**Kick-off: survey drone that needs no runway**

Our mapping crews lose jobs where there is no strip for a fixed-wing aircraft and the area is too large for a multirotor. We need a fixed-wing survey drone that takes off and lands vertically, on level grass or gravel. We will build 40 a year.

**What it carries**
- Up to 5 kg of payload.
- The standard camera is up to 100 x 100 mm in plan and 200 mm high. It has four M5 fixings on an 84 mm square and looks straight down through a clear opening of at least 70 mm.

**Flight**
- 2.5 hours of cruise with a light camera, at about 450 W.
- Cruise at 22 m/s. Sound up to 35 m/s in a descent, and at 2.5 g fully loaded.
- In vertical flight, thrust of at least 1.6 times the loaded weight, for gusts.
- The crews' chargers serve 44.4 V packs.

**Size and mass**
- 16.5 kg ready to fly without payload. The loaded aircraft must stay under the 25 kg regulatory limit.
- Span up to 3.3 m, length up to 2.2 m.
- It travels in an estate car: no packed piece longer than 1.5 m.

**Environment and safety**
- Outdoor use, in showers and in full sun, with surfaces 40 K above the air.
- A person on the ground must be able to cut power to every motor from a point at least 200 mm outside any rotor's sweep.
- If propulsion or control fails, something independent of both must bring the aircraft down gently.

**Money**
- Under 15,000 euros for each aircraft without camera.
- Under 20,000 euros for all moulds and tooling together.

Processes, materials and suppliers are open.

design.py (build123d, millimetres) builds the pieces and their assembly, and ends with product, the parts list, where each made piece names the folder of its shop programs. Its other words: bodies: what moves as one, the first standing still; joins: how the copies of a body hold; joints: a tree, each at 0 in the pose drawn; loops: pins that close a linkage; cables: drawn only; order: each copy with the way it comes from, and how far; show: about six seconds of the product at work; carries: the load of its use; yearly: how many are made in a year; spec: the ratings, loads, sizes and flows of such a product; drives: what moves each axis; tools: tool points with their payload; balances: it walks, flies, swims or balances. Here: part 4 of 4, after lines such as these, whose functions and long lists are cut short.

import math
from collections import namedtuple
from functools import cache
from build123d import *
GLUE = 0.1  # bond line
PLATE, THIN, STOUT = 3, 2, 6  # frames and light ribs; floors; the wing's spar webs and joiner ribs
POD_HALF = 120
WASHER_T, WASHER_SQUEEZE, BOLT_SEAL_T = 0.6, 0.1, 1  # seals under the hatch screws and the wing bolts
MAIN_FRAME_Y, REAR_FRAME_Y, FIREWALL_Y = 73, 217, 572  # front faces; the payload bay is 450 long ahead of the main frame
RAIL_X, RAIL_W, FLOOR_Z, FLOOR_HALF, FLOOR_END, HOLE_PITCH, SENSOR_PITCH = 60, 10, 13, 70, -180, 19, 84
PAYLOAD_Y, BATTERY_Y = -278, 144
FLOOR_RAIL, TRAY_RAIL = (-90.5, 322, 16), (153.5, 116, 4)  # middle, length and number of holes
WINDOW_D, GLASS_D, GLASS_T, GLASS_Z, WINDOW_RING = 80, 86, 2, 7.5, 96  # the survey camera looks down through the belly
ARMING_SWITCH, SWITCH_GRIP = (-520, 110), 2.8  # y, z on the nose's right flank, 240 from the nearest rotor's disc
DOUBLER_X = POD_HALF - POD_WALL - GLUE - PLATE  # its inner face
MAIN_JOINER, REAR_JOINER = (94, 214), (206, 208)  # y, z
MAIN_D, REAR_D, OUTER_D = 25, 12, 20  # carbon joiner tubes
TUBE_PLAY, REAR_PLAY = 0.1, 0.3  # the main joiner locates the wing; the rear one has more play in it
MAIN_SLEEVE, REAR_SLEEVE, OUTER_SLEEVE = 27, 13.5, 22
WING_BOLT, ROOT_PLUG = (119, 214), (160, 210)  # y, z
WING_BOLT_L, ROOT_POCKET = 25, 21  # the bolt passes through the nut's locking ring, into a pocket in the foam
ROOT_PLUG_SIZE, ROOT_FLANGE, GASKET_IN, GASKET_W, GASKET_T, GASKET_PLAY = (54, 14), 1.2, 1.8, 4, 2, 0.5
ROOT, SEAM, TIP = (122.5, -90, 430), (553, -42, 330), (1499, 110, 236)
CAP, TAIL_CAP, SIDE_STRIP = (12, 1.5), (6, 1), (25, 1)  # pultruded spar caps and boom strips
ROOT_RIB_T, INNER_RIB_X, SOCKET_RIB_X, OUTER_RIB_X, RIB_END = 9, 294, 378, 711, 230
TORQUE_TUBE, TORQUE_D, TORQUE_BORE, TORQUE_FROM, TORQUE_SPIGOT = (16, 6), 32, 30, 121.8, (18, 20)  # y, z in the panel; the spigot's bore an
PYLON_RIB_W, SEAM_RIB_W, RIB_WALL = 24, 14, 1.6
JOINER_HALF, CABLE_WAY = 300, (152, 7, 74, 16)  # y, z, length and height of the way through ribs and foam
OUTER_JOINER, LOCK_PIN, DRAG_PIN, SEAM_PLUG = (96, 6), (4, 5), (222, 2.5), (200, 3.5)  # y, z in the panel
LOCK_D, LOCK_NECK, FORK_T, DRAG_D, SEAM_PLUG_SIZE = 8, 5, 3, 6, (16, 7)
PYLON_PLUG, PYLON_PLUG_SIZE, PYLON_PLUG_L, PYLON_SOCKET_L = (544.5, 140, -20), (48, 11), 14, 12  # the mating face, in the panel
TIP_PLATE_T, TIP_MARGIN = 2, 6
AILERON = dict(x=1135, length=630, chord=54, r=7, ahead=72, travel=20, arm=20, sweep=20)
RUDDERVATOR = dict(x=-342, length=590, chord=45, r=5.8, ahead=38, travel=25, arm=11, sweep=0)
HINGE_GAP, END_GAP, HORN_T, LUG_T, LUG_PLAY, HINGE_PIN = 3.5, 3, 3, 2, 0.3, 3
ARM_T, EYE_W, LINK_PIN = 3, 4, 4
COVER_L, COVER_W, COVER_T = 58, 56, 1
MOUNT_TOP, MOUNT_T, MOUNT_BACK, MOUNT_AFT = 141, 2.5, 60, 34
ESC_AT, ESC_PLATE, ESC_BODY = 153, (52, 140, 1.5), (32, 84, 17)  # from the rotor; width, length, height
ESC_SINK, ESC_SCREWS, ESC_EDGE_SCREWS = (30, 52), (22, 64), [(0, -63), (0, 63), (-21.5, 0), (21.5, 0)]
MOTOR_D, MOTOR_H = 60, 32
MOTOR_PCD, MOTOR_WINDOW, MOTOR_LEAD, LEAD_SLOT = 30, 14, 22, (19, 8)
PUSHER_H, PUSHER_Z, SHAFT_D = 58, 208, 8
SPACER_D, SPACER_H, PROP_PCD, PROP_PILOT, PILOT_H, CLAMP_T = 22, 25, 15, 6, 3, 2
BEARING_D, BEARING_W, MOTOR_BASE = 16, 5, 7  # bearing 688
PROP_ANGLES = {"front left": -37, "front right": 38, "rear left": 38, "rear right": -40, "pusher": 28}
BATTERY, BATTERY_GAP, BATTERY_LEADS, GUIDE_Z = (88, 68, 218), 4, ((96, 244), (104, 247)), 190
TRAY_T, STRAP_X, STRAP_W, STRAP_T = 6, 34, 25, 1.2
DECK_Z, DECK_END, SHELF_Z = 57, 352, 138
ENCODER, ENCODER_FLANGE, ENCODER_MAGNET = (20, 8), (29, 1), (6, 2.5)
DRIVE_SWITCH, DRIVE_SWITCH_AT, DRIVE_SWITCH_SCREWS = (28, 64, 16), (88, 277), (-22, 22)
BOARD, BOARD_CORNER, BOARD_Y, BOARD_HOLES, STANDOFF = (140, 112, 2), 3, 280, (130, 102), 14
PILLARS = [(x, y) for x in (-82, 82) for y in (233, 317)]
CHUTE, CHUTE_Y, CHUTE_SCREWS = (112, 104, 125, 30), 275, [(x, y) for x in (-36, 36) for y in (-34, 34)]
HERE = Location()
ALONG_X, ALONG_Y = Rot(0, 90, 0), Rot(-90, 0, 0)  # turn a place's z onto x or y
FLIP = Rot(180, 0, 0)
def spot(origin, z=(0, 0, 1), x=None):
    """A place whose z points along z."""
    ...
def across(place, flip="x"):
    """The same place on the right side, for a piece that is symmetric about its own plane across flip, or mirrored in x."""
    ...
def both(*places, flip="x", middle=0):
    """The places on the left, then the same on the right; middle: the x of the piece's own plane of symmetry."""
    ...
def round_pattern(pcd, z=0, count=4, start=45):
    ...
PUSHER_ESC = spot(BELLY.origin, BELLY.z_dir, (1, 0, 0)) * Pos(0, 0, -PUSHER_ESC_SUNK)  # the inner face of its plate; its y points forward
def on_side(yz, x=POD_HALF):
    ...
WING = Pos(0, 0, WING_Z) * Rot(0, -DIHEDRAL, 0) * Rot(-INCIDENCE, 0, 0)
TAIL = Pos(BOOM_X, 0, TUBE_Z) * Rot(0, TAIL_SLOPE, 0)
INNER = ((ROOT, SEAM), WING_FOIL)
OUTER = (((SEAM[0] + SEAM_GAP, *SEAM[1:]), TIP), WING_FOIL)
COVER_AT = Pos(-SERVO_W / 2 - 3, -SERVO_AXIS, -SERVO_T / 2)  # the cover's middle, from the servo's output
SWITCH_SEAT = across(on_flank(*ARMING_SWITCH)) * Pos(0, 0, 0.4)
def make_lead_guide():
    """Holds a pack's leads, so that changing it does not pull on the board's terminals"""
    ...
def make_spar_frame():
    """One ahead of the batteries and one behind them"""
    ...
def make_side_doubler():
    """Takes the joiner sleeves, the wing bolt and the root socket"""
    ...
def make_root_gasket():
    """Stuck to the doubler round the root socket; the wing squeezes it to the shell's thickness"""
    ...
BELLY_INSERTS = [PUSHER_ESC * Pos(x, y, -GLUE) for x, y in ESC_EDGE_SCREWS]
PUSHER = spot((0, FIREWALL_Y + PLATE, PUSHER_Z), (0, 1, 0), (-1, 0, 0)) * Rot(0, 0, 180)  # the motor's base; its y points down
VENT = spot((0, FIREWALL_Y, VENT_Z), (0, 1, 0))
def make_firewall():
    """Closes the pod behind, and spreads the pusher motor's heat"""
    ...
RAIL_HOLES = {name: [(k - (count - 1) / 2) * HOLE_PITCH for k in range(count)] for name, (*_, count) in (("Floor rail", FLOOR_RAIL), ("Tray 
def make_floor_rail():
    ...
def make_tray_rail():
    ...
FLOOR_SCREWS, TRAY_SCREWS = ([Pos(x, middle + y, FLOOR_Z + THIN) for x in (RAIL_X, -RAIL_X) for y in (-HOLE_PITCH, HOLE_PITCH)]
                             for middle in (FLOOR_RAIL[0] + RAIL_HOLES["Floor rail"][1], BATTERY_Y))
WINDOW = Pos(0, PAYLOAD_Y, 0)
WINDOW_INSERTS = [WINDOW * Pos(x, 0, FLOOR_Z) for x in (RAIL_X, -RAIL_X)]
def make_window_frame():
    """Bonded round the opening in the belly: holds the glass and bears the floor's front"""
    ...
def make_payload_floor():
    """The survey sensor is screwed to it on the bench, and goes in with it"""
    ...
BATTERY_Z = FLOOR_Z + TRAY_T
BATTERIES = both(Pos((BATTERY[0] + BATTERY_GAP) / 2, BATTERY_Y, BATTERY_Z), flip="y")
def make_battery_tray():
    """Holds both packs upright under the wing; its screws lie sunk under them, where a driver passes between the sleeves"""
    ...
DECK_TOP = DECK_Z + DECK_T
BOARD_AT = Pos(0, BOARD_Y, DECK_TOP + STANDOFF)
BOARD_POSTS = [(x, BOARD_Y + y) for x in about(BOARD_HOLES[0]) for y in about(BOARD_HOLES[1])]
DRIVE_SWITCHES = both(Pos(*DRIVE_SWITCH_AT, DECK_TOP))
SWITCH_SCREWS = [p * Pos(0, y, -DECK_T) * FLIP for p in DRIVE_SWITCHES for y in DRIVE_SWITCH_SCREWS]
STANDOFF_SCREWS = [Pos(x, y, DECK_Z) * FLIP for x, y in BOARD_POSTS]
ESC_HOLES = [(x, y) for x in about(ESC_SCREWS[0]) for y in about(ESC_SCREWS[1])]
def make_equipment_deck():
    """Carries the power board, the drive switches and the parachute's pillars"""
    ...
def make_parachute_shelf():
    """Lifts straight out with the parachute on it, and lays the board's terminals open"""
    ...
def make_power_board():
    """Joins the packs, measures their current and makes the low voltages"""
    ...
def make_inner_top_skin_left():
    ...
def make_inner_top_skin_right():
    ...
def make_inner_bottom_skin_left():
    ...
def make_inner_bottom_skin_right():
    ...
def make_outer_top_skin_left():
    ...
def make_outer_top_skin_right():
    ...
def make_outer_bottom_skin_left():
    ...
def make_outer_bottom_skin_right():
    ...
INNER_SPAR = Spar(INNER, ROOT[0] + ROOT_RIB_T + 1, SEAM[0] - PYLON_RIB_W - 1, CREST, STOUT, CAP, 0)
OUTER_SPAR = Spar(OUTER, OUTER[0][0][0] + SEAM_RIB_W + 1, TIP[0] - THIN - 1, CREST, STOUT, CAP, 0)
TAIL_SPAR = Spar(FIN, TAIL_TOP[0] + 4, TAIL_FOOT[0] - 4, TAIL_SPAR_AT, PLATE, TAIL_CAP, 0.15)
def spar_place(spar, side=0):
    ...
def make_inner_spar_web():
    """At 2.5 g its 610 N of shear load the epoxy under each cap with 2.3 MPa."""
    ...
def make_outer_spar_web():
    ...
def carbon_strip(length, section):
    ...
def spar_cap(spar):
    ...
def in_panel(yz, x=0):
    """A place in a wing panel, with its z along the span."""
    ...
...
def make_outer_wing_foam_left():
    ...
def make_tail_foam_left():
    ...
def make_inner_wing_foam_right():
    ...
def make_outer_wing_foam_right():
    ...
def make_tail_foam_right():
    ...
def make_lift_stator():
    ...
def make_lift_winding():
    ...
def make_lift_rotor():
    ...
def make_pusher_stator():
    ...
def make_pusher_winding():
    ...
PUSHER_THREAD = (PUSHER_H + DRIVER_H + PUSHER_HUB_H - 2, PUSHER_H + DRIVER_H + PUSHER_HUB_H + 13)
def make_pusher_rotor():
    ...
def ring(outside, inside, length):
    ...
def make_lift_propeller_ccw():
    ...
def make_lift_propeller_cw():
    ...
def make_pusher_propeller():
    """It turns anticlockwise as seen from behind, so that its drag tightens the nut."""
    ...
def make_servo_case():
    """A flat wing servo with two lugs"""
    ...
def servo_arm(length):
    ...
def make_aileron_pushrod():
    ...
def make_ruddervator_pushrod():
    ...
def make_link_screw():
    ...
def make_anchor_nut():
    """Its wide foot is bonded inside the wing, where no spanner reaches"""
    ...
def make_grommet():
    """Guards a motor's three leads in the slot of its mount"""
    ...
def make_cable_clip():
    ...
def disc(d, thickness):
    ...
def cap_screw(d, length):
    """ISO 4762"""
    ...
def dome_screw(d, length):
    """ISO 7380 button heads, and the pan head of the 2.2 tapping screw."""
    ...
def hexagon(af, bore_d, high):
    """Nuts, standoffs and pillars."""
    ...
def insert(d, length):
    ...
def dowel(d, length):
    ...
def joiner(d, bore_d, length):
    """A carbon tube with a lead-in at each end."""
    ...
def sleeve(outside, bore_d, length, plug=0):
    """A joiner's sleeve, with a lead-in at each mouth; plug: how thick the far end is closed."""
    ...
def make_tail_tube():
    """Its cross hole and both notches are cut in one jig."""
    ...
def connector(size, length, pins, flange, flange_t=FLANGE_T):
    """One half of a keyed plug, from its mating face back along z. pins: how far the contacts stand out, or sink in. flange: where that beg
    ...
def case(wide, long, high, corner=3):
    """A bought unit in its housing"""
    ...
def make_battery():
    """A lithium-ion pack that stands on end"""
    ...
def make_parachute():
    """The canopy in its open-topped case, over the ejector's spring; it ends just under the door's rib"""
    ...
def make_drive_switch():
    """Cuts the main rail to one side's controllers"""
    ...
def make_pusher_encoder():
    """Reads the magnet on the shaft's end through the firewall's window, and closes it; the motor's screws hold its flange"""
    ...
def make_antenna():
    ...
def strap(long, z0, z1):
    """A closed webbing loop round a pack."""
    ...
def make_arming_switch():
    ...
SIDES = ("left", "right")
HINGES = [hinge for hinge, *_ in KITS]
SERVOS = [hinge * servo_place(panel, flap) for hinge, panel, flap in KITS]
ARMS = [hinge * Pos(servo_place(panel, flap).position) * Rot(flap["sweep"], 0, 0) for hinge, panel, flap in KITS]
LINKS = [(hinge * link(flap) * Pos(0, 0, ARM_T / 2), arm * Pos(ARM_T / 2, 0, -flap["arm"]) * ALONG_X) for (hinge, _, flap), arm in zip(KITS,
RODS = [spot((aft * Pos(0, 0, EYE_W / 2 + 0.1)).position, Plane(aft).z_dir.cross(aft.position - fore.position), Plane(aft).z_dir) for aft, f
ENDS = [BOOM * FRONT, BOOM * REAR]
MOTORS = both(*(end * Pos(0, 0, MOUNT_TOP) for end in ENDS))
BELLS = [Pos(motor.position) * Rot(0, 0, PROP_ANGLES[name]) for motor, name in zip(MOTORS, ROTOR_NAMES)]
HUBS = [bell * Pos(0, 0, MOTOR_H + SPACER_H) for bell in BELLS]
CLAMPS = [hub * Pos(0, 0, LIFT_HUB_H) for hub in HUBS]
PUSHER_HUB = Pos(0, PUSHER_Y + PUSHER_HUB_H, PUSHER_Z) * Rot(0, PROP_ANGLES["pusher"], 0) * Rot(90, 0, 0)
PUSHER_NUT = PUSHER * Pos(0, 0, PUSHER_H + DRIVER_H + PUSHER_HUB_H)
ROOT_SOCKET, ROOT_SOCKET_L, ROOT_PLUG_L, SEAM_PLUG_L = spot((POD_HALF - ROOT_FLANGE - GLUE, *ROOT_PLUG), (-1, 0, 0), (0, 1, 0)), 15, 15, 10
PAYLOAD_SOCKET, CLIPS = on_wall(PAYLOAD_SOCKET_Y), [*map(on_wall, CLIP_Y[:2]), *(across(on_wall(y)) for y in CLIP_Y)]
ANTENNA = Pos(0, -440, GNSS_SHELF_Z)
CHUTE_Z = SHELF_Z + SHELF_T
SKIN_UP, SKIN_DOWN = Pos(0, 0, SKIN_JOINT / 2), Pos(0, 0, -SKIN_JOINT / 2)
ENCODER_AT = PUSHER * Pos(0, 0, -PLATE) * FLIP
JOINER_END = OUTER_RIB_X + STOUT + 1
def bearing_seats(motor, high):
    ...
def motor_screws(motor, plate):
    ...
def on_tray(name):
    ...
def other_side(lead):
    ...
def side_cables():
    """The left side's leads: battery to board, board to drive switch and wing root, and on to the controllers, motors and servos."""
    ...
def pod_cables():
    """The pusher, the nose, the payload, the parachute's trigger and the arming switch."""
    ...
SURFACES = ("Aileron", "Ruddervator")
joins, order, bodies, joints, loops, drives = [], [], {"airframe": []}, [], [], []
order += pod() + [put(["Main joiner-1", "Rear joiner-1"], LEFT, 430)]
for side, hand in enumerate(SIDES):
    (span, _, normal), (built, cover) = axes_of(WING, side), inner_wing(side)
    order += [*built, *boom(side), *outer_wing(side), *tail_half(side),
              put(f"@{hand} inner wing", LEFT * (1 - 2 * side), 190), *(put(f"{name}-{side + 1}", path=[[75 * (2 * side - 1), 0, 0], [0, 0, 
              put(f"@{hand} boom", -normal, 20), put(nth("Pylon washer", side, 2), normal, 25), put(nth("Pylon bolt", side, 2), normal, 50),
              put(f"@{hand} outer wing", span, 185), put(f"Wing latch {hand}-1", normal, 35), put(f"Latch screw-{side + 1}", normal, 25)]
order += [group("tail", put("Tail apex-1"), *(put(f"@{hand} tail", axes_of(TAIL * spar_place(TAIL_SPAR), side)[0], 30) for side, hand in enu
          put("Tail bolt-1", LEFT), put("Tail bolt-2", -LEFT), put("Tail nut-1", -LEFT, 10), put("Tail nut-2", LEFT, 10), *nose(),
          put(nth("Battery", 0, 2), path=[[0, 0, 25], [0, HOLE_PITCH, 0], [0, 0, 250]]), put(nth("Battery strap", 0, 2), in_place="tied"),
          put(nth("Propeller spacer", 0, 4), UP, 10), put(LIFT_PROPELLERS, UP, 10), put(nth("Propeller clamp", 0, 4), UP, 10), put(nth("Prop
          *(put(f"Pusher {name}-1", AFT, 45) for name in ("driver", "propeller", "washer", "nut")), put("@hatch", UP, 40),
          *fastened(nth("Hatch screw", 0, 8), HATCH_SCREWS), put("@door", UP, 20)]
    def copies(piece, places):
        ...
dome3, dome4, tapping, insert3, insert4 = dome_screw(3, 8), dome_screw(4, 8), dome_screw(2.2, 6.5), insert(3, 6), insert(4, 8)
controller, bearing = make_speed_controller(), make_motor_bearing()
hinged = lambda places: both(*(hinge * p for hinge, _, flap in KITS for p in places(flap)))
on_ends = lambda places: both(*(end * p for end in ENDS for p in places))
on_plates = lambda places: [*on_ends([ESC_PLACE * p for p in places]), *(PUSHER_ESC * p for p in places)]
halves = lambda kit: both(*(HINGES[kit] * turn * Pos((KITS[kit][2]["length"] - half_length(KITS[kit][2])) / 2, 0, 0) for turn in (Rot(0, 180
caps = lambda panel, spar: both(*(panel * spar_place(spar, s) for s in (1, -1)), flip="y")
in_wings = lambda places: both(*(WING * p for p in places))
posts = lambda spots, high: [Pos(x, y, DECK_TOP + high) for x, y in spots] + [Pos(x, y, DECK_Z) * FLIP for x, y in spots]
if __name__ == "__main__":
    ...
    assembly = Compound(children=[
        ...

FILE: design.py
        on_tray("Pilot's receiver") * case(22, 14, 8),  # Pilot's receiver-1
        on_tray("Airspeed sensor") * case(22, 20, 10),  # Airspeed sensor-1
        ANTENNA * make_antenna(),  # Positioning antenna-1
        *copies(make_spar_frame(), [Pos(0, y, 0) for y in (MAIN_FRAME_Y, REAR_FRAME_Y)]),  # Spar frame
        *copies(make_side_doubler(), both(HERE, middle=DOUBLER_X + PLATE / 2)),  # Side doubler
        *copies(make_floor_rail(), both(Pos(RAIL_X, FLOOR_RAIL[0], FLOOR_Z), flip="y")),  # Floor rail
        *copies(make_tray_rail(), both(Pos(RAIL_X, TRAY_RAIL[0], FLOOR_Z), flip="y")),  # Tray rail
        HERE * make_payload_floor(),  # Payload floor-1
        *copies(dome_screw(4, 10), FLOOR_SCREWS),  # Floor screw
        HERE * make_window_frame(),  # Window frame-1
        WINDOW * Pos(0, 0, GLASS_Z + GLUE) * disc(GLASS_D, GLASS_T),  # Camera window-1
        *copies(insert(4, 6), WINDOW_INSERTS),  # Window insert
        *copies(dome4, [p * Pos(0, 0, THIN) for p in WINDOW_INSERTS]),  # Window screw
        PAYLOAD_SOCKET * case(24, 14, 12),  # Payload socket-1
        *copies(make_cable_clip(), CLIPS),  # Cable clip
        *copies(make_lead_guide(), [HERE, Pos(0, 0, 2 * GUIDE_Z) * Rot(0, 180, 0)]),  # Lead guide
        HERE * make_battery_tray(),  # Battery tray-1
        *copies(dome_screw(4, 10), TRAY_SCREWS),  # Tray screw
        *copies(make_battery(), BATTERIES),  # Battery
        *copies(strap(BATTERY[1], FLOOR_Z, BATTERY_Z + BATTERY[2]), both(Pos(STRAP_X, BATTERY_Y, 0))),  # Battery strap
        HERE * make_equipment_deck(),  # Equipment deck-1
        BOARD_AT * make_power_board(),  # Power board-1
        *copies(hexagon(5.5, 3, STANDOFF), [Pos(x, y, DECK_TOP) for x, y in BOARD_POSTS]),  # Standoff
        *copies(dome3, [Pos(x, y, DECK_TOP + STANDOFF + BOARD[2]) for x, y in BOARD_POSTS]),  # Board screw
        *copies(dome_screw(3, 12), STANDOFF_SCREWS),  # Standoff screw
        *copies(hexagon(7, 4, SHELF_Z - DECK_TOP), [Pos(x, y, DECK_TOP) for x, y in PILLARS]),  # Pillar
        *copies(dome_screw(4, 12), posts(PILLARS, CHUTE_Z - DECK_TOP)),  # Pillar screw
        HERE * make_parachute_shelf(),  # Parachute shelf-1
        Pos(0, CHUTE_Y, CHUTE_Z) * make_parachute(),  # Parachute-1
        *copies(dome_screw(4, 10), [Pos(x, CHUTE_Y + y, SHELF_Z) * FLIP for x, y in CHUTE_SCREWS]),  # Parachute screw
        SWITCH_SEAT * make_arming_switch(),  # Arming switch-1
        SWITCH_SEAT * hexagon(10, 7, 1.8),  # Switch nut-1
        PUSHER_ESC * controller,  # Pusher controller-1
        *copies(make_drive_switch(), DRIVE_SWITCHES),  # Drive switch
        *copies(dome_screw(3, 12), SWITCH_SCREWS),  # Drive switch screw
        HERE * make_firewall(),  # Firewall-1
        VENT * FLIP * disc(19, 0.3),  # Vent membrane-1
        PUSHER * make_pusher_stator(),  # Pusher stator-1
        PUSHER * make_pusher_winding(),  # Pusher winding-1
        PUSHER * make_pusher_rotor(),  # Pusher rotor-1
        *copies(bearing, bearing_seats(PUSHER, PUSHER_H)),  # Pusher bearing
        ENCODER_AT * make_pusher_encoder(),  # Pusher encoder-1
        PUSHER * Pos(0, 0, 1 - GLUE / 2) * FLIP * disc(*ENCODER_MAGNET),  # Encoder magnet-1
        *copies(dome_screw(4, 10), motor_screws(PUSHER, PLATE + ENCODER_FLANGE[1])),  # Pusher motor screw, thread lock
        PUSHER * Pos(0, 0, PUSHER_H) * make_pusher_driver(),  # Pusher driver-1
        PUSHER_HUB * make_pusher_propeller(),  # Pusher propeller-1
        PUSHER_NUT * ring(16, 8.4, 1.6),  # Pusher washer-1
        PUSHER_NUT * Pos(0, 0, 1.6) * hexagon(13, 8, 9.2),  # Pusher nut-1
        on_side(MAIN_JOINER, -POD_HALF) * sleeve(MAIN_SLEEVE, MAIN_D + TUBE_PLAY, 2 * POD_HALF),  # Main pod sleeve-1
        on_side(REAR_JOINER, -POD_HALF) * sleeve(REAR_SLEEVE, REAR_D + TUBE_PLAY, 2 * POD_HALF),  # Rear pod sleeve-1
        on_side(MAIN_JOINER, -JOINER_HALF) * joiner(MAIN_D, MAIN_D - 3, 2 * JOINER_HALF),  # Main joiner-1
        on_side(REAR_JOINER, -JOINER_HALF) * joiner(REAR_D, REAR_D - 2, 2 * JOINER_HALF),  # Rear joiner-1
        *copies(connector(ROOT_PLUG_SIZE, ROOT_SOCKET_L, -7, ROOT_SOCKET.position.X - DOUBLER_X + GLUE), both(ROOT_SOCKET)),  # Root socket
        *copies(make_root_gasket(), both(HERE, middle=DOUBLER_X + PLATE + GASKET_T / 2)),  # Root gasket
        *copies(ring(10, 5.3, BOLT_SEAL_T), both(on_side(WING_BOLT, DOUBLER_X) * FLIP)),  # Wing bolt seal
        *copies(cap_screw(5, WING_BOLT_L), both(on_side(WING_BOLT, DOUBLER_X - BOLT_SEAL_T) * FLIP)),  # Wing bolt
        WING * SKIN_UP * make_inner_top_skin_left(),  # Inner top skin left-1
        WING * SKIN_DOWN * make_inner_bottom_skin_left(),  # Inner bottom skin left-1
        across(WING) * SKIN_UP * make_inner_top_skin_right(),  # Inner top skin right-1
        across(WING) * SKIN_DOWN * make_inner_bottom_skin_right(),  # Inner bottom skin right-1
        *copies(make_root_rib(), both(HERE, middle=POD_HALF + ROOT_RIB_T / 2)),  # Root rib
        *copies(make_anchor_nut(), both(on_side(WING_BOLT, POD_HALF + ROOT_RIB_T))),  # Wing nut
        *copies(connector(ROOT_PLUG_SIZE, ROOT_PLUG_L, 6.5, 0, ROOT_FLANGE), both(ROOT_SOCKET * FLIP)),  # Root plug
        *copies(sleeve(MAIN_SLEEVE, MAIN_D + TUBE_PLAY, JOINER_HALF - POD_HALF + 0.3, 2), both(on_side(MAIN_JOINER))),  # Main wing sleeve
        *copies(sleeve(REAR_SLEEVE, REAR_D + REAR_PLAY, JOINER_HALF - POD_HALF + 0.3, 2), both(on_side(REAR_JOINER))),  # Rear wing sleeve
        *copies(make_inner_spar_web(), both(WING * spar_place(INNER_SPAR), flip="y")),  # Inner spar web
        *copies(spar_cap(INNER_SPAR), caps(WING, INNER_SPAR)),  # Inner spar cap
        *copies(ring(TORQUE_D, TORQUE_BORE, round(WELLS[INNER][1] - TORQUE_FROM)), in_wings([in_panel(TORQUE_TUBE, TORQUE_FROM)])),  # Torque tube
        WING * make_inner_wing_foam_left(),  # Inner wing foam left-1
        across(WING) * make_inner_wing_foam_right(),  # Inner wing foam right-1
        *copies(make_inner_rib(), both(WING, middle=INNER_RIB_X + STOUT / 2)),  # Inner rib
        *copies(make_socket_rib(), both(WING, middle=SOCKET_RIB_X + STOUT / 2)),  # Socket rib
        *copies(sleeve(OUTER_SLEEVE, OUTER_D + TUBE_PLAY, SEAM[0] - SOCKET_RIB_X + 0.3, 2), both(WING * in_panel(OUTER_JOINER, SEAM[0]) * FLIP)),  # Outer sleeve
        WING * make_pylon_rib_left(),  # Pylon rib left-1
        across(WING) * make_pylon_rib_right(),  # Pylon rib right-1
        *copies(connector(SEAM_PLUG_SIZE, SEAM_PLUG_L, -6, PLATE + GLUE), both(WING * in_panel(SEAM_PLUG, SEAM[0]) * FLIP)),  # Seam socket
        *copies(connector(PYLON_PLUG_SIZE, PYLON_SOCKET_L, -7, PLATE + GLUE), both(WING * PYLON_SOCKET)),  # Pylon socket
        WING * make_wing_latch_left(),  # Wing latch left-1
        across(WING) * make_wing_latch_right(),  # Wing latch right-1
        *copies(insert3, both(WING * LATCH_INSERT)),  # Latch insert
        *copies(dome3, both(WING * LATCH_SCREW)),  # Latch screw
        WING * make_inner_seam_cover_left(),  # Inner seam cover left-1
        across(WING) * make_inner_seam_cover_right(),  # Inner seam cover right-1
        WING * make_outer_seam_cover_left(),  # Outer seam cover left-1
        across(WING) * make_outer_seam_cover_right(),  # Outer seam cover right-1
        *copies(insert3, in_wings(SEAM_INSERTS[INNER])),  # Inner cover insert
        *copies(insert3, in_wings(SEAM_INSERTS[OUTER])),  # Outer cover insert
        *copies(dome3, in_wings(SEAM_SCREWS[INNER])),  # Inner cover screw
        *copies(dome3, in_wings(SEAM_SCREWS[OUTER])),  # Outer cover screw
        WING * SKIN_UP * make_outer_top_skin_left(),  # Outer top skin left-1
        WING * SKIN_DOWN * make_outer_bottom_skin_left(),  # Outer bottom skin left-1
        across(WING) * SKIN_UP * make_outer_top_skin_right(),  # Outer top skin right-1
        across(WING) * SKIN_DOWN * make_outer_bottom_skin_right(),  # Outer bottom skin right-1
        WING * make_seam_rib_left(),  # Seam rib left-1
        across(WING) * make_seam_rib_right(),  # Seam rib right-1
        *copies(make_lock_pin(), both(WING * LOCK_AT)),  # Lock pin
        *copies(dowel(DRAG_D, 30), both(WING * in_panel(DRAG_PIN, SEAM_RIB_X + SEAM_RIB_W) * FLIP)),  # Drag pin
        *copies(connector(SEAM_PLUG_SIZE, SEAM_PLUG_L, 5.5, THIN + GLUE), both(WING * in_panel(SEAM_PLUG, SEAM_RIB_X))),  # Seam plug
        *copies(joiner(OUTER_D, OUTER_D - 3, JOINER_END - SOCKET_RIB_X), both(WING * in_panel(OUTER_JOINER, SOCKET_RIB_X))),  # Outer joiner
        *copies(make_outer_spar_web(), both(WING * spar_place(OUTER_SPAR), flip="y")),  # Outer spar web
        *copies(spar_cap(OUTER_SPAR), caps(WING, OUTER_SPAR)),  # Outer spar cap
        WING * make_outer_wing_foam_left(),  # Outer wing foam left-1
        across(WING) * make_outer_wing_foam_right(),  # Outer wing foam right-1
        *copies(make_outer_rib(), both(WING, middle=OUTER_RIB_X + STOUT / 2)),  # Outer rib
        *copies(make_aileron_inner_rib(), both(WING, middle=FLAP_RIB_X["Aileron inner rib"] + PLATE / 2)),  # Aileron inner rib
        *copies(make_aileron_outer_rib(), both(WING, middle=FLAP_RIB_X["Aileron outer rib"] + PLATE / 2)),  # Aileron outer rib
        *copies(make_tip_rib(), both(WING, middle=TIP[0] - THIN / 2)),  # Tip rib
        *copies(make_tip_plate(), both(WING, middle=TIP[0] + GLUE + TIP_PLATE_T / 2)),  # Tip plate
        *copies(make_aileron_web(), both(HINGES[0])),  # Aileron web
        *copies(make_aileron_half(), halves(0)),  # Aileron half
        *copies(make_aileron_horn(), both(HINGES[0])),  # Aileron horn
        *copies(make_aileron_pushrod(), both(RODS[0])),  # Aileron pushrod
        SERVOS[0] * make_aileron_servo_frame_left(),  # Aileron servo frame left-1
        across(SERVOS[0]) * make_aileron_servo_frame_right(),  # Aileron servo frame right-1
        *copies(make_ruddervator_web(), both(HINGES[1])),  # Ruddervator web
        *copies(make_ruddervator_half(), halves(1)),  # Ruddervator half
        *copies(make_ruddervator_horn(), both(HINGES[1])),  # Ruddervator horn
        *copies(make_ruddervator_pushrod(), both(RODS[1])),  # Ruddervator pushrod
        SERVOS[1] * make_tail_servo_frame_left(),  # Tail servo frame left-1
        across(SERVOS[1]) * make_tail_servo_frame_right(),  # Tail servo frame right-1
        *copies(make_hinge_lug(), hinged(lug_places)),  # Hinge lug
        *copies(dowel(HINGE_PIN, PIN_SEAT), hinged(lambda flap: [spot((s * flap["length"] / 2, 0, 0), (-s, 0, 0)) for s in (-1, 1)])),  # Hinge pin
        *copies(dowel(HINGE_PIN, 2 * PIN_SEAT), hinged(lambda flap: [line * Pos(0, 0, -PIN_SEAT) for line in (ALONG_X, flap_dowel(flap))])),  # Horn pin
        *copies(make_servo_case(), both(*SERVOS, flip="z")),  # Servo
        *copies(servo_arm(AILERON["arm"]), both(ARMS[0], flip="y")),  # Aileron servo arm
        *copies(servo_arm(RUDDERVATOR["arm"]), both(ARMS[1], flip="y")),  # Ruddervator servo arm
        *copies(tapping, both(*(servo * p for servo in SERVOS for p in SERVO_SCREW_PLACES))),  # Servo screw
        *copies(make_servo_cover(), both(*(servo * COVER_AT * Pos(0, 0, -COVER_T / 2) for servo in SERVOS), flip="z")),  # Servo cover
        *copies(tapping, both(*(servo * p for servo in SERVOS for p in COVER_SCREW_PLACES))),  # Cover screw
        *copies(make_link_screw(), both(*LINKS[0], *LINKS[1])),  # Link screw, thread lock
        *copies(make_boom_top(), both(BOOM)),  # Boom top
        *copies(make_boom_bottom(), both(ENDS[0])),  # Boom bottom
        *copies(carbon_strip(STRIP_L, SIDE_STRIP), both(*(ENDS[0] * p for p in SIDE_STRIPS), flip="y")),  # Boom side strip
        *copies(carbon_strip(STRIP_L, CAP), both(ENDS[0] * FLOOR_STRIP, flip="y")),  # Boom floor strip
        HERE * make_pylon_left(),  # Pylon left-1
        HERE * make_pylon_right(),  # Pylon right-1
        *copies(insert(5, 10), both(*PYLON_INSERTS)),  # Pylon insert
        *copies(connector(PYLON_PLUG_SIZE, PYLON_PLUG_L, 6.5, PLATE + GLUE), both(WING * PYLON_SOCKET * FLIP)),  # Pylon plug
        *copies(ring(10, 5.3, 1), both(*(WING * p for p in PYLON_WASHERS))),  # Pylon washer
        *copies(cap_screw(5, 20), both(*(WING * p for p in PYLON_BOLTS))),  # Pylon bolt
        *copies(make_front_boom_end(), both(ENDS[0])),  # Front boom end
        *copies(make_rear_boom_end(), both(ENDS[1])),  # Rear boom end
        *copies(make_front_motor_mount(), both(ENDS[0])),  # Front motor mount
        *copies(make_rear_motor_mount(), both(ENDS[1])),  # Rear motor mount
        *copies(insert3, both(*(ENDS[0] * p for p in mount_screws(True, PLUG_HALF)))),  # Front mount insert
        *copies(dome3, both(*(ENDS[0] * p for p in mount_screws(True)))),  # Front mount screw
        *copies(insert3, both(*(ENDS[1] * p for p in mount_screws(False, PLUG_HALF)))),  # Rear mount insert
        *copies(dome3, both(*(ENDS[1] * p for p in mount_screws(False)))),  # Rear mount screw
        *copies(make_controller_plate(), on_plates([HERE])),  # Controller plate
        *copies(controller, on_ends([ESC_PLACE])),  # Lift controller
        *copies(dome3, on_plates([Pos(x, y, ESC_PLATE[2]) for x, y in ESC_HOLES])),  # Controller screw
        *copies(insert3, on_ends(EDGE_INSERTS) + BELLY_INSERTS),  # Plate insert
        *copies(dome3, on_plates([Pos(x, y, ESC_PLATE[2]) for x, y in ESC_EDGE_SCREWS])),  # Plate screw
        *copies(make_lift_stator(), MOTORS),  # Lift stator
        *copies(make_lift_winding(), MOTORS),  # Lift winding
        *copies(make_lift_rotor(), BELLS),  # Lift rotor
        *copies(bearing, [p for motor in MOTORS for p in bearing_seats(motor, MOTOR_H)]),  # Lift motor bearing
        *copies(dome4, [p for motor in MOTORS for p in motor_screws(motor, MOUNT_T)]),  # Motor screw, thread lock
        *copies(make_grommet(), [*(motor * Pos(0, MOTOR_LEAD, -MOUNT_T) for motor in MOTORS), PUSHER * Pos(0, MOTOR_LEAD, -PLATE)]),  # Grommet
        *copies(make_propeller_spacer(), [bell * Pos(0, 0, MOTOR_H) for bell in BELLS]),  # Propeller spacer
        *copies(make_lift_propeller_cw(), HUBS[::3]),  # Lift propeller CW
        *copies(make_lift_propeller_ccw(), HUBS[1:3]),  # Lift propeller CCW
        *copies(make_propeller_clamp(), CLAMPS),  # Propeller clamp
        *copies(cap_screw(3, 40), [clamp * p for clamp in CLAMPS for p in round_pattern(PROP_PCD, CLAMP_T)]),  # Propeller screw, thread lock
        *copies(make_tail_tube(), both(BOOM * TAIL_PLUG)),  # Tail tube
        *copies(make_tube_cap(), both(BOOM * TAIL_PLUG)),  # Tube cap
        *copies(connector(SEAM_PLUG_SIZE, SEAM_PLUG_L, 5.5, THIN + GLUE), both(BOOM * TAIL_PLUG)),  # Tail plug
        *copies(connector(SEAM_PLUG_SIZE, SEAM_PLUG_L, -6, PLATE + GLUE), both(ENDS[1] * TAIL_SOCKET)),  # Tail socket
        *copies(dome_screw(4, 35), both(BOOM * TUBE_BOLT)),  # Tail bolt
        *copies(hexagon(7, 4, 5), both(BOOM * across(TUBE_BOLT))),  # Tail nut
        HERE * make_tail_root_left(),  # Tail root left-1
        HERE * make_tail_root_right(),  # Tail root right-1
        TAIL * SKIN_UP * make_tail_top_skin_left(),  # Tail top skin left-1
        TAIL * SKIN_DOWN * make_tail_bottom_skin_left(),  # Tail bottom skin left-1
        across(TAIL) * SKIN_UP * make_tail_top_skin_right(),  # Tail top skin right-1

        across(TAIL) * SKIN_DOWN * make_tail_bottom_skin_right(),  # Tail bottom skin right-1
        *copies(make_tail_spar(), both(TAIL * spar_place(TAIL_SPAR), flip="y")),  # Tail spar
        *copies(make_tail_top_rib(), both(TAIL, middle=FLAP_RIB_X["Tail top rib"] + PLATE / 2)),  # Tail top rib
        *copies(spar_cap(TAIL_SPAR), caps(TAIL, TAIL_SPAR)),  # Tail spar cap
        TAIL * make_tail_foam_left(),  # Tail foam left-1
        across(TAIL) * make_tail_foam_right(),  # Tail foam right-1
        HERE * make_tail_apex(),  # Tail apex-1
    ])

GREY, DARK = "#b4bdc6 paint", "#6b706e paint"


def made(material, finish, *names):
    return {name: {"folder": name.lower().replace(" ", "_"), "material": material, "finish": finish} for name in names}


def pair(*names):
    return [f"{name} {hand}" for name in names for hand in SIDES]


def standard(size, *names):
    return {name: {"bought": size, "finish": "brass" if size.startswith("INSERT") else "stainless steel"} for name in names}


def bought(what, finish, grams, *threads, **more):
    return {"bought": what, "finish": finish, "grams": grams, **({"threads": list(threads)} if threads else {}), **more}


def carbon(what, grams):
    return bought(what, "#3c3e3d plastic", grams, material="carbon fibre")


def thread(d, z0, z1, x=0, y=0, male=False):
    return {"male": male, "d": d, "pitch": {3: 0.5, 4: 0.7, 5: 0.8, 7: 0.75, 8: 1.25}[d], "from": [x, y, z0], "to": [x, y, z1]}


def tapped(d, pcd, z0, z1):
    return [thread(d, z0, z1, p.position.X, p.position.Y) for p in round_pattern(pcd)]


LIFT_MOTOR = "brushless outrunner motor 60 x 32, 170 rpm/V, 44 V 2000 W peak, IP55, with two sealed 688 bearings"
PUSHER_MOTOR = "brushless outrunner motor 60 x 58, 190 rpm/V, 44 V 1800 W, with two sealed 688 bearings"
SERVO = "digital wing servo 36 x 30 x 15, 7.4 V, 1.5 N m, 300:1 steel gears, magnetic encoder"
controller_of = lambda what: bought(f"{what}, potted, with heat sink", "black anodised aluminium", 75, *(thread(3, 0, -8, x, y) for x, y in ESC_HOLES))
FOAM_LITRES, FOAM_DENSITY = {"Inner wing foam": 3.5, "Outer wing foam": 5.1, "Tail foam": 0.85}, 40
tap_along_x = lambda y, z, t: {"male": False, "d": 3, "pitch": 0.5, "from": [t / 2, y, z], "to": [-t / 2, y, z]}

pieces = {
    **made("ASA", GREY, "Hatch", "Boom top", "Boom bottom", "Servo cover", *pair("Pod shell", "Inner top skin", "Inner bottom skin", "Outer top skin", "Outer bottom skin")),
    **made("ASA", DARK, *pair("Tail top skin", "Tail bottom skin")),
    **made("PA12", GREY, "Nose cone", "Aileron half", "Front boom end", "Rear boom end", "Parachute door", *pair("Pylon", "Wing latch", "Inner seam cover", "Outer seam cover")),
    **made("PA12", DARK, "Ruddervator half", "Tail apex", *pair("Tail root")),
    **made("PA12", "grey plastic", "Front hatch rim", "Rear hatch rim", "Door frame", "Back strip", "Controller frame", "Battery tray", "Window frame", "Tube cap",
           *pair("Pylon rib", "Seam rib", "Aileron servo frame", "Tail servo frame")),
    **made("phenolic laminate", "black plastic", "Nose frame", "Side doubler", "Floor rail", "Tray rail", "Payload floor", "Parachute shelf", "Avionics tray", "Tip rib", "Tip plate",
           "Front hatch stiffener", "Middle hatch stiffener", "Rear hatch stiffener", "Lead guide"),
    **made("plywood", "plywood", "Spar frame", "Equipment deck", "Root rib", "Inner rib", "Socket rib", "Outer rib", "Inner spar web", "Outer spar web", "Aileron web", "Ruddervator web", "Tail spar",
           *FLAP_RIB_X),
    **made("spruce", "spruce", "Keel"),
    **made("aluminium 6061-T6", "#3a3a3b anodised aluminium", "Front motor mount", "Controller plate", "Pusher driver"),
    **made("aluminium 5052-H32", "#3a3a3b anodised aluminium", "Rear motor mount"),
    **made("aluminium 6061-T6", "#6e2a2a anodised aluminium", "Propeller spacer"),
    **made("aluminium 6061-T6", "#8a8e90 anodised aluminium", "Propeller clamp", "Firewall", "Lock pin", "Hinge lug", "Aileron horn", "Ruddervator horn"),
    **made("silicone", "black rubber", "Nose gasket"), **made("foam", "black rubber", "Root gasket"),
    **made("FR4", "green", "Power board"),
    **standard("ISO7380 M3x8", "Board screw", "Controller screw", "Plate screw", "Front mount screw", "Rear mount screw", "Latch screw", "Inner cover screw", "Outer cover screw"),
    **standard("ISO7380 M3x12", "Standoff screw", "Drive switch screw"), **standard("ISO7380 M4x12", "Pillar screw"),
    **standard("ISO7380 M4x10", "Floor screw", "Tray screw", "Parachute screw", "Pusher motor screw, thread lock"), **standard("ISO7380 M4x8", "Window screw", "Motor screw, thread lock"),
    **standard("ISO7380 M4x35", "Tail bolt"), **standard("ISO10511 M4", "Tail nut"), **standard("ISO4762 M4x12", "Nose screw"),
    **standard("ISO4762 M3x40", "Propeller screw, thread lock"), **standard("ISO4762 M5x20", "Pylon bolt"), **standard(f"ISO4762 M5x{WING_BOLT_L}", "Wing bolt"), **standard("ISO7089 M5", "Pylon washer"),
    **standard("ISO7089 M8", "Pusher washer"), **standard("ISO7040 M8", "Pusher nut"), **standard("TAPPING 2.2x6.5", "Servo screw", "Cover screw"),
    **standard("INSERT M3x6", "Plate insert", "Front mount insert", "Rear mount insert", "Latch insert", "Inner cover insert", "Outer cover insert"),
    **standard("INSERT M4x8", "Hatch insert", "Nose insert"), **standard("INSERT M5x10", "Pylon insert"), **standard("INSERT M4x6", "Window insert"),
    **standard("ISO2338 3x20", "Hinge pin"), **standard("ISO2338 3x40", "Horn pin"), **standard("ISO2338 6x30", "Drag pin"),
    "Arming switch": bought("sealed latching push switch with M7 x 0.75 bush, 24 V 0.5 A", "black plastic", 4, thread(7, -SWITCH_GRIP, 3, male=True)),
    "Switch nut": bought("panel nut M7 x 0.75", "stainless steel", 0.7, thread(7, 0, 1.8), material="stainless steel 304"),
    "Hatch screw": bought("slotted wafer-head panel screw M4x9, head 15", GREY, 2, thread(4, 0, -9, male=True), material="stainless steel 304"),
    "Door magnet": bought("neodymium disc magnet 8 x 3, N42H, 15 N to its mate", "nickel", 1.1, material="steel"),
    "Encoder magnet": bought("neodymium disc magnet 6 x 2.5, magnetised across", "nickel", 0.5, material="steel"),
    "Pusher encoder": bought("magnetic shaft encoder, 12 bit, 5 V, potted, with flange for four M4 on a 30 circle", "black anodised aluminium", 8),
    "Drive switch": bought("solid-state power switch 60 V, 120 A, 250 A for 10 s, with pre-charge, 5 V enable and M5 terminals", "black anodised aluminium", 55,
                           *(thread(3, 0, 7, 0, y) for y in DRIVE_SWITCH_SCREWS)),
    **{name: bought(f"two-part polyurethane pouring resin that rises to a rigid foam, {FOAM_DENSITY} kg/m3", "#e8dca8 plastic", round(litres * FOAM_DENSITY), material="polyurethane resin")
       for kind, litres in FOAM_LITRES.items() for name in pair(kind)},
    "Wing nut": bought("self-locking bond-on anchor nut M5", "stainless steel", 4, thread(5, 0, 7), material="stainless steel 304"),
    "Wing bolt seal": bought("bonded sealing washer M5, 5.3 x 10 x 1, with NBR lip", "stainless steel", 0.4, material="stainless steel 304"),
    "Camera window": bought("coated optical glass disc 86 x 2", "clear", 29, material="glass"),
    "Vent membrane": bought("self-adhesive breather patch 19, waterproof acrylic membrane on nylon", "white plastic", 0.1, material="PA6"),
    "Grommet": bought("oval EPDM grommet for a slot 19 x 8", "black rubber", 0.3, material="rubber EPDM"),
    "Cable clip": bought("self-adhesive nylon clip for a 5 mm cable", "black plastic", 0.6, material="PA6"),
    **{name: bought("stainless capillary tube 2 x 1.2, 20 long", "stainless steel", 0.3, material="stainless steel 304") for name in ("Airspeed port", "Static port")},
    "Link screw, thread lock": bought("nickel-plated shoulder screw 4 x 4, M3, class 10.9", "nickel", 1, thread(3, 0, -ARM_T, male=True), material="alloy steel 42CrMo4"),
    "Standoff": bought("hexagon spacer M3 x 14, tapped through", "aluminium", 1, thread(3, 0, STANDOFF), material="aluminium"),
    "Pillar": bought("hexagon spacer M4 x 75, tapped both ends", "aluminium", 6, thread(4, 0, 12), thread(4, SHELF_Z - DECK_TOP - 12, SHELF_Z - DECK_TOP), material="aluminium"),
    "Hatch washer": bought("self-adhesive EPDM sealing washer 4.2 x 14 x 0.6", "grey rubber", 0.1, material="rubber EPDM"),
    "Hatch seal": bought("extra-soft silicone foam seal strip 4 x 3", "black rubber", 4, material="foam"), "Door seal": bought("extra-soft silicone foam seal strip 4 x 3", "black rubber", 1.6, material="foam"),
    "Damper": bought("silicone push-in vibration damper 12 x 12", "blue rubber", 2, material="silicone"),
    "Battery strap": bought("webbing strap 25 with buckle", "black fabric", 18, material="fabric"),
    "Main joiner": carbon("carbon tube 25 x 22, 600 long", 103), "Rear joiner": carbon("carbon tube 12 x 10, 600 long", 32), "Outer joiner": carbon("carbon tube 20 x 17, 340 long", 46),
    "Main pod sleeve": carbon("carbon sleeve tube 27 x 25.1, 240 long", 29), "Rear pod sleeve": carbon("carbon sleeve tube 13.5 x 12.1, 240 long", 10),
    "Main wing sleeve": carbon("carbon sleeve tube 27 x 25.1, 182 long, one end closed", 23), "Rear wing sleeve": carbon("carbon sleeve tube 13.5 x 12.3, 182 long, one end closed", 7),
    "Outer sleeve": carbon("carbon sleeve tube 22 x 20.1, 177 long, one end closed", 18), "Tail tube": carbon("carbon tube 25 x 22, 450 long, with a cross hole 4.2 and two notches", 77),
    "Torque tube": carbon("carbon tube 32 x 30, wound at 45 degrees, 407 long", 61), "Tail spar cap": carbon("pultruded carbon strip 6 x 1, 644 long", 6),
    "Inner spar cap": carbon("pultruded carbon strip 12 x 1.5, 395 long", 11), "Outer spar cap": carbon("pultruded carbon strip 12 x 1.5, 934 long", 26),
    "Boom side strip": carbon("pultruded carbon strip 25 x 1, 788 long", 30), "Boom floor strip": carbon("pultruded carbon strip 12 x 1.5, 788 long", 22),
    "Aileron pushrod": bought("pushrod 3 mm with two eyes, 72 between centres", "stainless steel", 5, material="stainless steel 304"),
    "Ruddervator pushrod": bought("pushrod 3 mm with two eyes, 38 between centres", "stainless steel", 4, material="stainless steel 304"),
    "Servo": bought(SERVO, "black anodised aluminium", 38),
    "Lift stator": bought(LIFT_MOTOR, "#2a2a2b anodised aluminium", 120, *tapped(4, MOTOR_PCD, 0, MOTOR_BASE)), "Lift winding": bought(LIFT_MOTOR, "copper", 55),
    "Lift rotor": bought(LIFT_MOTOR, "#2a2a2b anodised aluminium", 110, *tapped(3, PROP_PCD, MOTOR_H, MOTOR_H - 8)), "Lift motor bearing": bought(LIFT_MOTOR, "steel", 4),
    "Pusher stator": bought(PUSHER_MOTOR, "#2a2a2b anodised aluminium", 200, *tapped(4, MOTOR_PCD, 0, MOTOR_BASE)), "Pusher winding": bought(PUSHER_MOTOR, "copper", 95),
    "Pusher rotor": bought(PUSHER_MOTOR, "#2a2a2b anodised aluminium", 170, thread(8, *PUSHER_THREAD, male=True)), "Pusher bearing": bought(PUSHER_MOTOR, "steel", 4),
    "Lift propeller CW": bought("carbon propeller 21.5 x 10 inch, clockwise", "#5f6161 plastic", 48, material="carbon fibre"),
    "Lift propeller CCW": bought("carbon propeller 21.5 x 10 inch, anticlockwise", "#5f6161 plastic", 48, material="carbon fibre"),
    "Pusher propeller": bought("carbon pusher propeller 20 x 12 inch", "#1f1f20 plastic", 62, material="carbon fibre"),
    "Lift controller": controller_of("sensorless brushless speed controller 12S 50 V 60 A"),
    "Pusher controller": controller_of("brushless speed controller 12S 50 V 60 A with encoder input and propeller parking"),
    "Battery": bought("lithium-ion battery pack 12S3P 44.4 V 15 Ah 666 Wh, 150 A, with protection board, thermistor, fuse and anti-spark socket", "#23408e plastic", 2900),
    "Parachute": bought("recovery parachute for 25 kg in its case, with a 300 N spring ejector and a release on its own battery", "orange plastic", 700, *(thread(4, 0, 8, x, y) for x, y in CHUTE_SCREWS)),
    "Autopilot": bought("triple-redundant autopilot with inertial sensors and barometer, 5 V 3 W", "orange plastic", 95),
    "Telemetry radio": bought("868 MHz 1 W telemetry radio with antenna, 5 V", "aluminium", 35), "Satellite modem": bought("satellite modem with patch antenna, 5 V", "grey plastic", 40),
    "Pilot's receiver": bought("radio control receiver, 5 V", "black plastic", 6), "Airspeed sensor": bought("air-data sensor, differential and absolute pressure, with one pitot and two static nipples, 5 V", "black plastic", 8),
    "Positioning antenna": bought("satellite positioning receiver with antenna and compass, 5 V", "black plastic", 48),
    **{f"Root {half}": bought(f"blind-mate wing connector 2 x 150 A and 8 signals, contacts floating 0.7, {half}", "yellow plastic", 22) for half in ("socket", "plug")},
    **{f"Pylon {half}": bought(f"blind-mate boom connector 4 x 80 A and 7 signals, contacts floating 0.7, {half}", "yellow plastic", 16) for half in ("socket", "plug")},
    **{f"{joint} {half}": bought(f"blind-mate servo connector 3 x 5 A, contacts floating 0.5, {half}", "yellow plastic", 2) for joint in ("Seam", "Tail") for half in ("socket", "plug")},
    "Payload socket": bought("keyed payload connector 5 V and 12 V, socket", "yellow plastic", 5),
}
for kind, flap in zip(SURFACES, (AILERON, RUDDERVATOR)):
    pieces[f"{kind} horn"]["threads"] = [tap_along_x(*tuple(link(flap).position)[1:], HORN_T)]
    pieces[f"{kind} servo arm"] = bought(SERVO, "aluminium", 3, tap_along_x(0, -flap["arm"], ARM_T))
for name, holes in RAIL_HOLES.items():
    pieces[name]["threads"] = [thread(4, 0, -8, 0, y) for y in holes]

SPIN = {"front left rotor": -1, "rear left rotor": 1, "front right rotor": 1, "rear right rotor": -1}
lift = lambda turns: {name: 360 * turns * way for name, way in SPIN.items()}
surfaces = lambda roll, left, right: {"left aileron": roll, "right aileron": roll, "left ruddervator": left, "right ruddervator": right}

product = {
    "name": "Fixed-wing VTOL survey drone",
    "yearly": 40,
    "pieces": pieces,
    "bodies": bodies,
    "joins": joins,
    "joints": joints,
    "loops": loops,
    "drives": drives,
    "balances": True,
    "carries": [{"on": ["Payload floor-1"], "newtons": 125}],  # 5 kg at 2.5 g
    "tools": [{"on": "Payload floor-1", "at": [0, PAYLOAD_Y, FLOOR_Z + THIN], "payload_kg": 5}],  # in the middle of the sensor's four screws, over the window
    # Rails. Main, 44.4 V: two fused 150 A packs in parallel through the power board's shunt and its 160 A screw terminals; 80 A in hover, 120 A in the transition, 10 A in cruise,
    #   and for seconds 240 A for the lift rotors with 50 A for the pusher. The pod's leads are 8 mm2, and end in ring lugs.
    #   Each side takes up to 120 A through its drive switch and root connector, and 60 A a controller through its pylon connector (red and black); the pusher hangs on the right switch.
    #   Each controller drives its motor by three yellow leads, and has a white and black signal lead from the autopilot. The pusher's also feeds and reads the encoder, by the grey lead.
    # Servos, two rails of 7.4 V 5 A from the board, one a side, with a fuse for each servo (2.5 A stalled): the three-core leads, through the root and seam connectors, or the root, pylon and tail connectors.
    # Avionics, 5 V 3 A from the board: the grey nose harness, which also carries all signals. The autopilot feeds radio, modem, receiver, antenna and airspeed sensor.
    # Payload, 5 V 3 A and 12 V 3 A from the board: the grey lead to the payload socket.
    # Stop: the arming switch on the nose feeds both drive switches' enable inputs through the board; open, it cuts all five controllers off the main rail, whatever the autopilot does, which only reads it.
    # Parachute: on no rail. Its release has its own battery, and fires on the signal of its white and black lead, or when that is lost in flight.
    "cables": [*side_cables(), *map(other_side, side_cables()), *pod_cables()],
    "order": order,
    "show": [{"move": lift(4), "seconds": 1.6, "steady": True}, {"move": {**lift(7), "pusher": 1080}, "seconds": 1.2, "steady": True},
             {"move": {"pusher": 2160, **surfaces(20, 25, -25)}, "seconds": 1, "steady": True}, {"move": {"pusher": 3600, **surfaces(-20, -25, 25)}, "seconds": 1.4, "steady": True},
             {"move": {"pusher": 4320 - PROP_ANGLES["pusher"], **surfaces(0, 0, 0)}, "seconds": 0.8, "steady": True}],
    # The loads are about twice the hinge moments at 35 m/s.
    "spec": {"size": [3000, 1900, None], "grams": 16500, "volts": 44.4, "watts": 450, "run_hours": 2.5, "use": "outdoor",
             "loads": [{"joint": f"{hand} {name}", "newton_metres": moment} for hand in SIDES for name, moment in (("aileron", 0.8), ("ruddervator", 0.5))]},
}
